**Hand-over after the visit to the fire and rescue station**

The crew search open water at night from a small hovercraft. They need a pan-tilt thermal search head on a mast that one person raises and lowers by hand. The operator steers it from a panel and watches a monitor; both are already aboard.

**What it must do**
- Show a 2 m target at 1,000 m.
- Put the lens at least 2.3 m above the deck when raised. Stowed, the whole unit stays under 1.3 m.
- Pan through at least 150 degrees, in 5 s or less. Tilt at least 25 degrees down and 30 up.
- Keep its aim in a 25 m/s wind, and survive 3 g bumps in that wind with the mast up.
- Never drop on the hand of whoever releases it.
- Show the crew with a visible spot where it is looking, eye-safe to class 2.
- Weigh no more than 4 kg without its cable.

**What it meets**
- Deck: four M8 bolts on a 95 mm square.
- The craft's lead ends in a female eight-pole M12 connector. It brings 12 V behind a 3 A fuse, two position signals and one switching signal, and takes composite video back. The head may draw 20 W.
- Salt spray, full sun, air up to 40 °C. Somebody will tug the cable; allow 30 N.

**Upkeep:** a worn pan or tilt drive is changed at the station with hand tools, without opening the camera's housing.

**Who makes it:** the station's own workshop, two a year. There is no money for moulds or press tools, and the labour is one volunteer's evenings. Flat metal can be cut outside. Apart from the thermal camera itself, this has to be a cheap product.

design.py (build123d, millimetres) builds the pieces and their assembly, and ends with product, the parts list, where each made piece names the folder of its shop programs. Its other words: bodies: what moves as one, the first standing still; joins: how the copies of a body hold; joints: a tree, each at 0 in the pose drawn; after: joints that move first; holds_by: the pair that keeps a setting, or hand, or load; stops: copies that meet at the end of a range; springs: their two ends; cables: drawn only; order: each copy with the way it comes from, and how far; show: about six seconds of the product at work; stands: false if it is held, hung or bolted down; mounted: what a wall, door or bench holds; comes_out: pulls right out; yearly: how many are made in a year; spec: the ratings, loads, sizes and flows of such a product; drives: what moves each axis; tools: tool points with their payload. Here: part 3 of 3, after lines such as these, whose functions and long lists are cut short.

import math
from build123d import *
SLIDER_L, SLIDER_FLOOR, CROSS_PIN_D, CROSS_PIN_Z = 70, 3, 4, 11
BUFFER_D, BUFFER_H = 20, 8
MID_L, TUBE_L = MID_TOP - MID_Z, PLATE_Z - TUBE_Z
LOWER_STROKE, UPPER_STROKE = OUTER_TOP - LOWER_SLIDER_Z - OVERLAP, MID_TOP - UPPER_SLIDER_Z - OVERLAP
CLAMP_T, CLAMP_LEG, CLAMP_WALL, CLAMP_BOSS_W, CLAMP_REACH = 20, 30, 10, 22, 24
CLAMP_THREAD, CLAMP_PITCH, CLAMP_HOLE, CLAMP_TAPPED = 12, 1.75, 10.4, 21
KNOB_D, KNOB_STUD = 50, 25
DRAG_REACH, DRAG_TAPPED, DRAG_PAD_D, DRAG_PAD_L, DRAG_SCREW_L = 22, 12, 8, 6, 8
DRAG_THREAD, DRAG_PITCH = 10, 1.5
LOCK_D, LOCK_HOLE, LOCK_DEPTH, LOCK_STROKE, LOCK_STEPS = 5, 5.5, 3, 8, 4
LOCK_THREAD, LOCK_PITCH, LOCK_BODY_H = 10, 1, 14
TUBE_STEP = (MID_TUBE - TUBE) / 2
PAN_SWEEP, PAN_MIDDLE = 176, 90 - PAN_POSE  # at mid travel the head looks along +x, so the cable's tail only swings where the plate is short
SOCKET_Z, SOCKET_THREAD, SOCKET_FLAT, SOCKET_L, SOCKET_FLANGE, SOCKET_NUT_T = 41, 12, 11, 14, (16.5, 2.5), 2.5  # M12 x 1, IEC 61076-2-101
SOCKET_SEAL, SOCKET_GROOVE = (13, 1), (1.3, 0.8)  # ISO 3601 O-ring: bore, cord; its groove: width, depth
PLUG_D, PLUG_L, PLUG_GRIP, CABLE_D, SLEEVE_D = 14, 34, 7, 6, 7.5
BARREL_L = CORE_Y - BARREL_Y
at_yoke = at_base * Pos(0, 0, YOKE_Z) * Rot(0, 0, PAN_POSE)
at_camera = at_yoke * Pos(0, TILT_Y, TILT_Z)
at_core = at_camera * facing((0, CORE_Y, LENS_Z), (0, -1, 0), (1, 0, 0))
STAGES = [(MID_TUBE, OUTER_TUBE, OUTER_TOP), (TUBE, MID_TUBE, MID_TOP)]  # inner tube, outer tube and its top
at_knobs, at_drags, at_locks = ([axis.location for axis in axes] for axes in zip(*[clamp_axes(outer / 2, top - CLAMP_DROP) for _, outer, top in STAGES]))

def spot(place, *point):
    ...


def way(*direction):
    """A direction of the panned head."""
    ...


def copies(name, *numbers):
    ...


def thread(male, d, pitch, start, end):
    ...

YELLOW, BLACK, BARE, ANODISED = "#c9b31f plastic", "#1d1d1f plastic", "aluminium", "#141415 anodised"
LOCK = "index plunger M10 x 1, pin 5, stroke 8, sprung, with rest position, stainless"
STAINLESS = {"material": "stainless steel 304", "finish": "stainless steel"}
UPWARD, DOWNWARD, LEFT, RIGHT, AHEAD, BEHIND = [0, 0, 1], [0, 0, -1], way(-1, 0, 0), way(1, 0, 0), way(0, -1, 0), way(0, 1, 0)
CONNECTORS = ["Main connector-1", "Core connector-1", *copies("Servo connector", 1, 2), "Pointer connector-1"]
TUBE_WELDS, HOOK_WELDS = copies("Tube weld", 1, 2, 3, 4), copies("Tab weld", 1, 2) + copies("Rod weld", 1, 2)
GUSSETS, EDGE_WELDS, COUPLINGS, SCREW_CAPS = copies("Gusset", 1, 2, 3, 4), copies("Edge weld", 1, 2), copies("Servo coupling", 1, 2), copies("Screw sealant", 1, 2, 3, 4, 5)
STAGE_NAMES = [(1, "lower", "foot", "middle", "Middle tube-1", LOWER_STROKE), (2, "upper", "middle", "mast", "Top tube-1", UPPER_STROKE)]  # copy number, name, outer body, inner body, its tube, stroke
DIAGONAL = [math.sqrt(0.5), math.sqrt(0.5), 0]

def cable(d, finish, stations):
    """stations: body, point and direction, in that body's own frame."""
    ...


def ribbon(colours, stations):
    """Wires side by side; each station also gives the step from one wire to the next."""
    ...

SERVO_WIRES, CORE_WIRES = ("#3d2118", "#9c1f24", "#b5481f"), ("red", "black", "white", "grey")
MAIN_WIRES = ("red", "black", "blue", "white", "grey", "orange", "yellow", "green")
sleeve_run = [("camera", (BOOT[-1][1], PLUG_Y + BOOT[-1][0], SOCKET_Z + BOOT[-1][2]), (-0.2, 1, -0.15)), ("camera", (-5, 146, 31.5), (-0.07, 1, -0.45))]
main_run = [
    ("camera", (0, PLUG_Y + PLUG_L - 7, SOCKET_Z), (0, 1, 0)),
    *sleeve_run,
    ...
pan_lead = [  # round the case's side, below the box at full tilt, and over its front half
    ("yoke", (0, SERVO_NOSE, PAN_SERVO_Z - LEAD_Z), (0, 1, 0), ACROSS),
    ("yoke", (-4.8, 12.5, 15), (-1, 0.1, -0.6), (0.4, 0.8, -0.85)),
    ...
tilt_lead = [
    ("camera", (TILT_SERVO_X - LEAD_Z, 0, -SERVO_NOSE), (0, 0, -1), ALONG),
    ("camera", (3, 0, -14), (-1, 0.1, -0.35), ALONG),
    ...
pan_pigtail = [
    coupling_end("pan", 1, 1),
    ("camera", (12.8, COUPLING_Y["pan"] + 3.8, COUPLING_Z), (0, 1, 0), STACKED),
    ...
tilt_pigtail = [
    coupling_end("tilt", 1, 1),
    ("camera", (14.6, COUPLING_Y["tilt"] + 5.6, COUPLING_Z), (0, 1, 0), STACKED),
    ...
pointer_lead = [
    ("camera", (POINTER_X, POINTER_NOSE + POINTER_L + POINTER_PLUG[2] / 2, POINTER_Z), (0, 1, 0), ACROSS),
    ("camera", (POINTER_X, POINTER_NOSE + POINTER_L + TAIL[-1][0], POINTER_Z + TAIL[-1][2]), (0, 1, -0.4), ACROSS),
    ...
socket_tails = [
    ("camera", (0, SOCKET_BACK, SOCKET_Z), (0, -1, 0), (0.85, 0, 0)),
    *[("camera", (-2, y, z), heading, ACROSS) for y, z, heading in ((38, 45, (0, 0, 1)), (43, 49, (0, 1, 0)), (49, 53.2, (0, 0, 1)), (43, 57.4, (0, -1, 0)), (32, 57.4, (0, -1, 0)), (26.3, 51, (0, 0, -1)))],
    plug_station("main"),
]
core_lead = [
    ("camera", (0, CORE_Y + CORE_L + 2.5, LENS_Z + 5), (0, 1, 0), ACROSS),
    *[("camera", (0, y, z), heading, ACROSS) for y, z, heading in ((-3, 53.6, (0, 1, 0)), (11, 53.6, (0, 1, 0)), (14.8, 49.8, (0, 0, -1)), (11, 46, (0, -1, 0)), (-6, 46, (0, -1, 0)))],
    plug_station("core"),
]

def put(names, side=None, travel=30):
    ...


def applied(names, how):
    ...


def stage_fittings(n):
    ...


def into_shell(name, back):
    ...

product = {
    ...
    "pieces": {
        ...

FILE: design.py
        "Socket": {"bought": "M12 panel socket, 8 poles, 2 A, IP67", "material": "brass C360", "finish": "nickel", "grams": 8, "threads": [thread(True, SOCKET_THREAD, 1, (0, 0, 0), (0, 0, SOCKET_L))]},
        "Base plug": {"bought": "M12 male panel plug moulded on the cable, 8 poles, 2 A, IP67, with cord grip", "material": "PA6", "finish": BLACK, "grams": 14, "threads": [thread(True, SOCKET_THREAD, 1, (0, 0, 0), (0, 0, SOCKET_L))]},
        "Socket seal": {"bought": "ORING {}x{}".format(*SOCKET_SEAL), "material": "silicone"},
        "Socket nut": {"bought": "M12 x 1 panel nut", "material": "brass C360", "finish": "nickel", "threads": [thread(False, SOCKET_THREAD, 1, (0, 0, 0), (0, 0, SOCKET_NUT_T))]},
        "Plug": {"bought": "M12 cable plug, 8 poles, 2 A, IP67, with cord grip", "material": "PA6", "finish": BLACK, "grams": 9, "threads": [thread(False, SOCKET_THREAD, 1, (0, 0, 0), (0, 0, PLUG_GRIP))]},
        **{name: {"bought": "ER5356 filler rod, melted in by TIG", "material": "aluminium 5052-H32", "finish": BARE} for name in ("Tube weld", "Tab weld", "Rod weld", "Edge weld", "Tab bead")},  # AlMg5 beads, entered as 5052; those lower down are not drawn

        "Clamp knob": {"bought": f"star knob {KNOB_D} mm, stainless stud M{CLAMP_THREAD} x {KNOB_STUD}", "material": "PA6", "finish": BLACK, "grams": 55, "threads": [thread(True, CLAMP_THREAD, CLAMP_PITCH, (0, 0, 0), (0, 0, -KNOB_STUD))]},
        "Lock body": {"bought": LOCK, **STAINLESS, "threads": [thread(True, LOCK_THREAD, LOCK_PITCH, (0, 0, 0), (0, 0, LOCK_PITCH - CLAMP_WALL))]},
        "Lock pin": {"bought": LOCK, **STAINLESS, "finish": BLACK, "grams": 9},
        "Buffer": {"bought": f"FOOT {BUFFER_D}x{BUFFER_H}", "material": "rubber EPDM"},
        # All metric screws go in with a thread locker that plastics bear.
        "Base screw": {"bought": "ISO4762 M3x8", **STAINLESS, "finish": "blackened steel"},
        "Long base screw": {"bought": "ISO4762 M3x10", **STAINLESS, "finish": "blackened steel"},
        "Base insert": {"bought": "INSERT M3x3"},
        **{name: {"bought": "INSERT M2.5x4"} for name in ("Box insert", "Floor insert")},
        "Rear yoke screw": {"bought": "ISO7380 M2.5x10", **STAINLESS},
        "Box screw": {"bought": "ISO7380 M2.5x6", **STAINLESS, "finish": "blackened steel"},
        "Lower pin": {"bought": "slotted spring pin ISO 8752 4 x 45", **STAINLESS},
        "Upper pin": {"bought": "slotted spring pin ISO 8752 4 x 35", **STAINLESS},
        "Core screw": {"bought": "ISO4762 M2x12", **STAINLESS},
        "Arm screw": {"bought": "WOOD 2x8", **STAINLESS},  # a countersunk thread-forming screw for plastics
        "Spline screw": {"bought": "ISO7045 M2.5x6", **STAINLESS},
        "Keeper screw": {"bought": "WOOD 2x6", **STAINLESS},  # a countersunk thread-forming screw for plastics
        "Drag screw": {"bought": f"ISO4026 M{DRAG_THREAD}x{DRAG_SCREW_L}", **STAINLESS},
        **{name: {"bought": "TAPPING 2.2x8", **STAINLESS} for name in ("Yoke screw", "Board screw", "Deck screw", "Seat screw")},
        "Bush screw": {"bought": "TAPPING 2.9x6.5", **STAINLESS},
        "Clip screw": {"bought": "TAPPING 2.9x16", **STAINLESS},
        "Lug screw": {"bought": "TAPPING 2.2x9.5", **STAINLESS},
    },
    "bodies": {
        "foot": ["Foot-1"],
        "lower knob": ["Clamp knob-1"],
        "lower lock pin": ["Lock pin-1"],
        "middle": ["Middle tube-1", "Lower slider-1", "Buffer-1", "Lower pin-1", "Clamp plate-2", "Clamp pad-2", "Drag pad-2", "Drag spring-2", "Drag screw-2", "Lock body-2", "Upper bush-1", *copies("Bush screw", 3, 4)],
        "upper knob": ["Clamp knob-2"],
        "upper lock pin": ["Lock pin-2"],
        "mast": ["Top tube-1", "Top plate-1", "Hook tab-1", "Hook-1", *TUBE_WELDS, *HOOK_WELDS, *EDGE_WELDS, "Tab bead-1", "Upper slider-1", "Buffer-2", "Upper pin-1", "Clip tab-1", *copies("Cable clip", 1, 2), *copies("Clip screw", 1, 2), "Base-1",
                 *copies("Base insert", 1, 2, 3), *copies("Base screw", 1, 2), "Long base screw-1", "Pan outer ring-1", "Horn seat-1", *copies("Seat screw", 1, 2), "Pan horn-1", "Servo output-1", "Spline screw-1"],
        "yoke": ["Yoke-1", "Yoke floor-1", *copies("Yoke screw", 1, 2), *copies("Floor insert", 1, 2), *copies("Rear yoke screw", 1, 2), "Servo case-1", *copies("Lug pad", 1, 2), "Pan inner ring-1", "Bearing keeper-1", *copies("Keeper screw", 1, 2, 3),
                 "Tilt horn-1", "Arm screw-1", "Servo output-2", "Spline screw-2", "Pivot pin-1", "Bearing inner ring-1"],
        "camera": ["Cradle-1", "Servo case-2", *copies("Lug screw", 1, 2), "Bearing outer ring-1", "Box floor-1", *copies("Deck screw", 1, 2, 3), "Vent patch-1", "Board-1",
                   *copies("Board screw", 1, 2, 3, 4), "Box shell-1", "Lens hood-1", "Lens seal-1", "Core carrier-1", "Thermal core-1", "Core lens-1", *copies("Core screw", 1, 2, 3, 4),
                   *copies("Box insert", 1, 2, 3, 4, 5, 6), *copies("Box screw", 1, 2, 3, 4, 5, 6), "Desiccant-1", "Socket-1", "Socket seal-1", "Socket nut-1", "Plug-1", "Plug tape-1",
                   "Pointer-1", "Pointer plug-1", "Pointer tape-1", "Glue bed-1", *copies("Side sealant", 1, 2), "Under sealant-1", "Wire sealant-1", "Seam sealant-1", *SCREW_CAPS, "Tail tape-1", *CONNECTORS, *COUPLINGS],
    },
    "joints": [
        *[joint for n, name, outer, inner, tube, stroke in STAGE_NAMES for joint in (
            {"name": f"{name} clamp", "type": "screw", "on": outer, "moves": f"{name} knob", "at": spot(at_knobs[n - 1], 0, 0, CLAMP_REACH), "axis": DIAGONAL, "pitch": CLAMP_PITCH, "range": [0, 11 * 360], "comes_out": True},
            {"name": f"{name} lock", "type": "slide", "on": outer, "moves": f"{name} lock pin", "at": spot(at_locks[n - 1], 0, 0, CLAMP_WALL), "axis": [0, 1, 0], "range": [0, LOCK_STROKE]},
            {"name": f"{name} lift", "type": "slide", "on": outer, "moves": inner, "at": [0, 0, STAGES[n - 1][2]], "axis": UPWARD, "range": [0, stroke],
             "after": {f"{name} clamp": 180, f"{name} lock": LOCK_STROKE}, "holds_by": [f"Clamp pad-{n}", tube]})],
        {"name": "pan", "type": "hinge", "on": "mast", "moves": "yoke", "at": spot(at_yoke, 0, 0, 0), "axis": UPWARD, "range": [PAN_MIDDLE - PAN_SWEEP / 2, PAN_MIDDLE + PAN_SWEEP / 2]},
        {"name": "tilt", "type": "hinge", "on": "yoke", "moves": "camera", "at": spot(at_camera, 0, 0, 0), "axis": LEFT, "range": [-30, 38]},  # 2 mm short of the crossbar one way and of the pan servo the other
    ],
    "stops": [
        {"joint": "lower lift", "at": 0, "between": ["Buffer-1", "Foot-1"]}, {"joint": "lower lift", "at": LOWER_STROKE, "between": ["Lower slider-1", "Lower bush-1"]},
        {"joint": "upper lift", "at": 0, "between": ["Buffer-2", "Lower slider-1"]}, {"joint": "upper lift", "at": UPPER_STROKE, "between": ["Upper slider-1", "Upper bush-1"]},
    ],
    "springs": [{"copy": f"Drag spring-{n}", "from": [outer, spot(at_drags[n - 1], 0, 0, DRAG_PAD_L - TUBE_STEP)], "to": [outer, spot(at_drags[n - 1], 0, 0, DRAG_REACH - DRAG_SCREW_L)]} for n, _, outer, *_ in STAGE_NAMES],
    "drives": [{"joint": joint, "by": [f"Servo case-{n}", f"Servo output-{n}"], "rated": 0.19, "peak": 0.57, "speed": 385, "brake": False} for n, joint in ((1, "pan"), (2, "tilt"))],  # on 5.8 V
    "tools": [{"on": "Core lens-1", "at": spot(at_core, 0, 0, BARREL_L), "payload_kg": 0}],  # the camera is the payload
    "joins": [
        # TIG fillets
        ["Outer tube-1", "Foot-1", "weld"], *[[name, other, "weld"] for name in GUSSETS for other in ("Outer tube-1", "Foot-1")],
        ["Clamp plate-1", "Outer tube-1", "weld"], ["Clamp plate-2", "Middle tube-1", "weld"], ["Socket bracket-1", "Outer tube-1", "weld"], ["Clip tab-1", "Top tube-1", "weld"], ["Clip tab-2", "Outer tube-1", "weld"],
        ["Top tube-1", "Top plate-1", "weld"], ["Hook tab-1", "Top plate-1", "weld"], ["Hook-1", "Hook tab-1", "weld"],
        *[[name, "Top tube-1", "weld"] for name in TUBE_WELDS], *[[name, "Hook tab-1", "weld"] for name in (*HOOK_WELDS, "Tab bead-1")], *[[name, "Top plate-1", "weld"] for name in EDGE_WELDS],
        *[[name, "Base-1", "press"] for name in copies("Base insert", 1, 2, 3)], *[[name, "Yoke floor-1", "press"] for name in copies("Floor insert", 1, 2)],
        *[[name, "Core carrier-1", "press"] for name in copies("Box insert", 1, 2, 3, 4)], *[[name, "Box floor-1", "press"] for name in copies("Box insert", 5, 6)],
        ["Lower pin-1", "Middle tube-1", "press"], ["Upper pin-1", "Top tube-1", "press"],
        ["Pan outer ring-1", "Base-1", "press"], ["Pan inner ring-1", "Yoke floor-1", "press"], ["Pan horn-1", "Horn seat-1", "glue"],
        ["Bearing outer ring-1", "Cradle-1", "press"], ["Pivot pin-1", "Yoke-1", "press"],
        *[[name, "Board-1", "solder"] for name in CONNECTORS], ["Pointer plug-1", "Pointer-1", "press"],
        ["Socket nut-1", "Box shell-1", "glue"], ["Socket nut-2", "Socket bracket-1", "glue"],  # locked against shaking with a bead of sealant
        ["Core lens-1", "Thermal core-1", "glue"],  # cemented in its barrel, as bought
        # Self-adhesive
        ["Buffer-1", "Lower slider-1", "glue"], ["Buffer-2", "Upper slider-1", "glue"], *[[name, "Servo case-1", "glue"] for name in copies("Lug pad", 1, 2)],
        ["Desiccant-1", "Box shell-1", "glue"], ["Vent patch-1", "Box floor-1", "glue"],
        ["Pointer tape-1", "Pointer-1", "glue"], ["Tail tape-1", "Pointer-1", "glue"], ["Plug tape-1", "Plug-1", "glue"],
        # Hot glue
        ["Glue bed-1", "Cradle-1", "glue"], ["Glue bed-1", "Box shell-1", "glue"], ["Pointer-1", "Glue bed-1", "glue"], *[[name, "Cradle-1", "glue"] for name in COUPLINGS],
        # Sealant
        ["Lens hood-1", "Box shell-1", "glue"], ["Seam sealant-1", "Box floor-1", "glue"], ["Seam sealant-1", "Box shell-1", "glue"],
        *[[name, "Box shell-1", "glue"] for name in (*copies("Side sealant", 1, 2), *SCREW_CAPS[3:])], *[[name, "Box floor-1", "glue"] for name in ("Under sealant-1", "Wire sealant-1", *SCREW_CAPS[:3])],
    ],
    # 12 V, 1.62 A at most, comes from the craft through the panel's 3 A fuse and main switch, which is the stop, to the plug on the outer tube.
    #   The blue cable (6 x 0.25 mm2 and a 75 ohm coax, 2.3 m with its loop and bight, 0.4 V lost at most) takes it to the box on one core and back on two, with two servo signals and the pointer signal.
    #   The video runs on the coax. Its screen has a pin and a track of its own to the core, and ends in the monitor's floating input, so no servo current flows in it.
    # 5.8 V, 3 A, from the board's step-down converter: pan and tilt servo, 1.26 A each at stall, each through its own resettable fuse, pigtail, coupling and three-wire lead. Each has its driver and potentiometer inside.
    # 5 V, 0.5 A, from the board's linear regulator: the thermal core (0.24 A) by its four-wire lead, and the pointer (30 mA), switched by a MOSFET.
    "cables": [
        cable(CABLE_D, "#1f5796 rubber", main_run),
        cable(SLEEVE_D, "black rubber", sleeve_run),
        *[wire for run in (pan_lead, pan_pigtail, tilt_lead, tilt_pigtail) for wire in ribbon(SERVO_WIRES, run)], *ribbon(("#9c1f24", "#c9b31f"), pointer_lead),
        *ribbon(MAIN_WIRES, socket_tails), *ribbon(CORE_WIRES, core_lead),
    ],
    "order": [
        put("Foot-1"), put("Outer tube-1", UPWARD), *[put(name, UPWARD) for name in GUSSETS], put("Socket bracket-1", [0, -1, 0]), put("Clip tab-2", [0, -1, 0]), put("Clamp plate-1", DIAGONAL),
        {"group": "middle stage", "steps": [
            put("Middle tube-1"), put("Clamp plate-2", DIAGONAL), put("Lower bush-1", DOWNWARD, MID_L), put("Lower slider-1", DOWNWARD, SLIDER_L + 10), put("Lower pin-1", [1, 0, 0], 50), put("Buffer-1", DOWNWARD)]},
        put("@middle stage", UPWARD, MID_L), put("Bush screw-1", [0, -1, 0]), put("Bush screw-2", [0, 1, 0]), *stage_fittings(1),
        {"group": "top stage", "steps": [
            put("Top tube-1"), put("Top plate-1", UPWARD), put("Hook tab-1", DOWNWARD), put("Hook-1", [1, 0, 0]), put("Clip tab-1", [0, 1, 0]),
            *[put(name, side, 4) for name, side in zip(TUBE_WELDS, ([0, -1, -1], [1, 0, -1], [0, 1, -1], [-1, 0, -1]))], *[put(name, [0, (-1, 1)[k % 2], 0]) for k, name in enumerate(HOOK_WELDS + EDGE_WELDS)],
            put("Tab bead-1", DOWNWARD, 5), put("Upper bush-1", DOWNWARD, TUBE_L), put("Upper slider-1", DOWNWARD, SLIDER_L + 10), put("Upper pin-1", [1, 0, 0], 50), put("Buffer-2", DOWNWARD)]},
        put("@top stage", UPWARD, TUBE_L), put("Bush screw-3", [0, -1, 0]), put("Bush screw-4", [0, 1, 0]), *stage_fittings(2),
        # The cable goes down through both eyes, plug first.
        put("Base plug-1", UPWARD, 20), put("Socket nut-2", DOWNWARD),
        *[put(names, [0, side, 0]) for n, side in ((3, -1), (1, 1)) for names in (f"Cable clip-{n}", f"Cable clip-{n + 1}", copies("Clip screw", n, n + 1))],
        {"group": "box socket", "steps": [put("Socket-1"), put("Socket seal-1", BEHIND)]},
        {"group": "pan servo", "steps": [put(["Servo case-1", "Servo output-1"]), put(copies("Lug pad", 1, 2), UPWARD)]},
        {"group": "pan floor", "steps": [put("Yoke floor-1"), put(copies("Floor insert", 1, 2), DOWNWARD)]},
        {"group": "yoke", "steps": [put("Yoke-1"), put("@pan servo", DOWNWARD), put("@pan floor", DOWNWARD), put(copies("Yoke screw", 1, 2), DOWNWARD), put(copies("Rear yoke screw", 1, 2), UPWARD)]},
        {"group": "core", "steps": [
            put("Core carrier-1"), put("Box insert-1", LEFT), put("Box insert-2", RIGHT), put(copies("Box insert", 3, 4), DOWNWARD),
            put(["Thermal core-1", "Core lens-1"], BEHIND), put(copies("Core screw", 1, 2, 3, 4), AHEAD), put("Lens seal-1", AHEAD)]},
        {"group": "shell", "steps": [
            put("Box shell-1"), into_shell("Lens hood-1", 14), into_shell("@core", 10),
            put("Box screw-1", LEFT), put("Box screw-2", RIGHT), into_shell("@box socket", -SOCKET_L - 10), put("Socket nut-1", BEHIND), put("Desiccant-1", DOWNWARD, 40)]},
        {"group": "board", "steps": [put("Board-1"), put(CONNECTORS, UPWARD)]},
        # The box is wired and sealed by itself: three pigtails go from the board out through the floor, and both servos and the pointer plug on to them outside.
        {"group": "camera", "steps": [
            put("Cradle-1"), put(["Bearing outer ring-1", "Bearing inner ring-1"], RIGHT), put(["Servo case-2", "Servo output-2"], BEHIND, 40), put(copies("Lug screw", 1, 2), LEFT),
            put("Box floor-1", UPWARD), put(copies("Box insert", 5, 6), BEHIND), put(copies("Deck screw", 1, 2, 3), UPWARD), applied(SCREW_CAPS[:3], "poured"), put("Vent patch-1", UPWARD),
            put("@board", UPWARD), put(copies("Board screw", 1, 2, 3, 4), UPWARD), applied(["Wire sealant-1", "Seam sealant-1"], "poured"),
            put("@shell", UPWARD, 55), put(copies("Box screw", 3, 4), DOWNWARD), put(copies("Box screw", 5, 6), BEHIND), applied([*copies("Side sealant", 1, 2), "Under sealant-1", *SCREW_CAPS[3:]], "poured")]},
        {"group": "head", "steps": [
            put("Base-1"), put(copies("Base insert", 1, 2, 3), UPWARD), put(["Pan outer ring-1", "Pan inner ring-1"], DOWNWARD), put("@yoke", UPWARD),
            put("Bearing keeper-1", DOWNWARD), put(copies("Keeper screw", 1, 2, 3), DOWNWARD),
            # The spline screw is driven through the horn seat. With it and the four yoke screws out, the pan servo is changed from above, and the bearing stays;
            # the front two clear the base's flange when the head looks along its diagonal.
            put("Pan horn-1", DOWNWARD), put("Horn seat-1", DOWNWARD), put("Seat screw-1", [0, 1, 0]), put("Seat screw-2", [-1, 0, 0]), put("Spline screw-1", DOWNWARD),
            put("@camera", UPWARD, 40), put("Pivot pin-1", RIGHT), put("Tilt horn-1", LEFT), put("Spline screw-2", LEFT), put("Arm screw-1", LEFT),
            *[{"put": [name], "path": [[0, 0, -6], way(0, 60, 0)]} for name in COUPLINGS]]},
        put("@head", UPWARD), put([*copies("Base screw", 1, 2), "Long base screw-1"], DOWNWARD),
        put("Plug-1", BEHIND), applied(["Plug tape-1"], "wound"),
        applied(["Glue bed-1"], "poured"), put("Pointer-1", AHEAD, 40), put("Pointer plug-1", BEHIND, 10), applied(["Pointer tape-1", "Tail tape-1"], "wound"),  # it is taped first, then aimed in the soft glue
    ],
    "show": [
        {"move": {"lower clamp": 180, "upper clamp": 180, "lower lock": LOCK_STROKE, "upper lock": LOCK_STROKE}, "seconds": 0.4},
        {"move": {"lower lift": LOWER_STROKE / LOCK_STEPS, "upper lift": UPPER_STROKE / LOCK_STEPS}, "seconds": 1},
        {"move": {"lower clamp": 0, "upper clamp": 0, "lower lock": 0, "upper lock": 0}, "seconds": 0.4},
        {"move": {"pan": -15, "tilt": -10}, "seconds": 0.5}, {"move": {"pan": 150}, "seconds": 2.2}, {"move": {"pan": 60, "tilt": 36}, "seconds": 1.2},
        {"move": {"tilt": -28}, "seconds": 1}, {"move": {"pan": 0, "tilt": 0}, "seconds": 0.8},
    ],
    "stands": False,
    "mounted": ["Foot-1"],
    "spec": {
        "grams": 3100, "volts": 12, "watts": 20,  # the mass is an estimate: 250 g of head, 2.8 kg of mast, and the cable
        "loads": [
            {"on": "Top plate-1", "newtons": 200, "way": [1, 0, 0]},  # at the foot, the 200 N m of a 25 m/s wind and a 3 g bump on the raised mast
            {"on": "Box shell-1", "newtons": 5.5, "way": DOWNWARD},  # the camera in a 3 g bump
            *[{"on": "Box shell-1", "newtons": 8.5, "way": side} for side in (LEFT, RIGHT)],  # the same bump from the side, with the wind
            {"joint": "pan", "newton_metres": 0.53}, {"joint": "tilt", "newton_metres": 0.23},
            {"on": "Cable clip-2", "newtons": 30, "way": DOWNWARD},  # a tug on the cable
        ],
    },
}
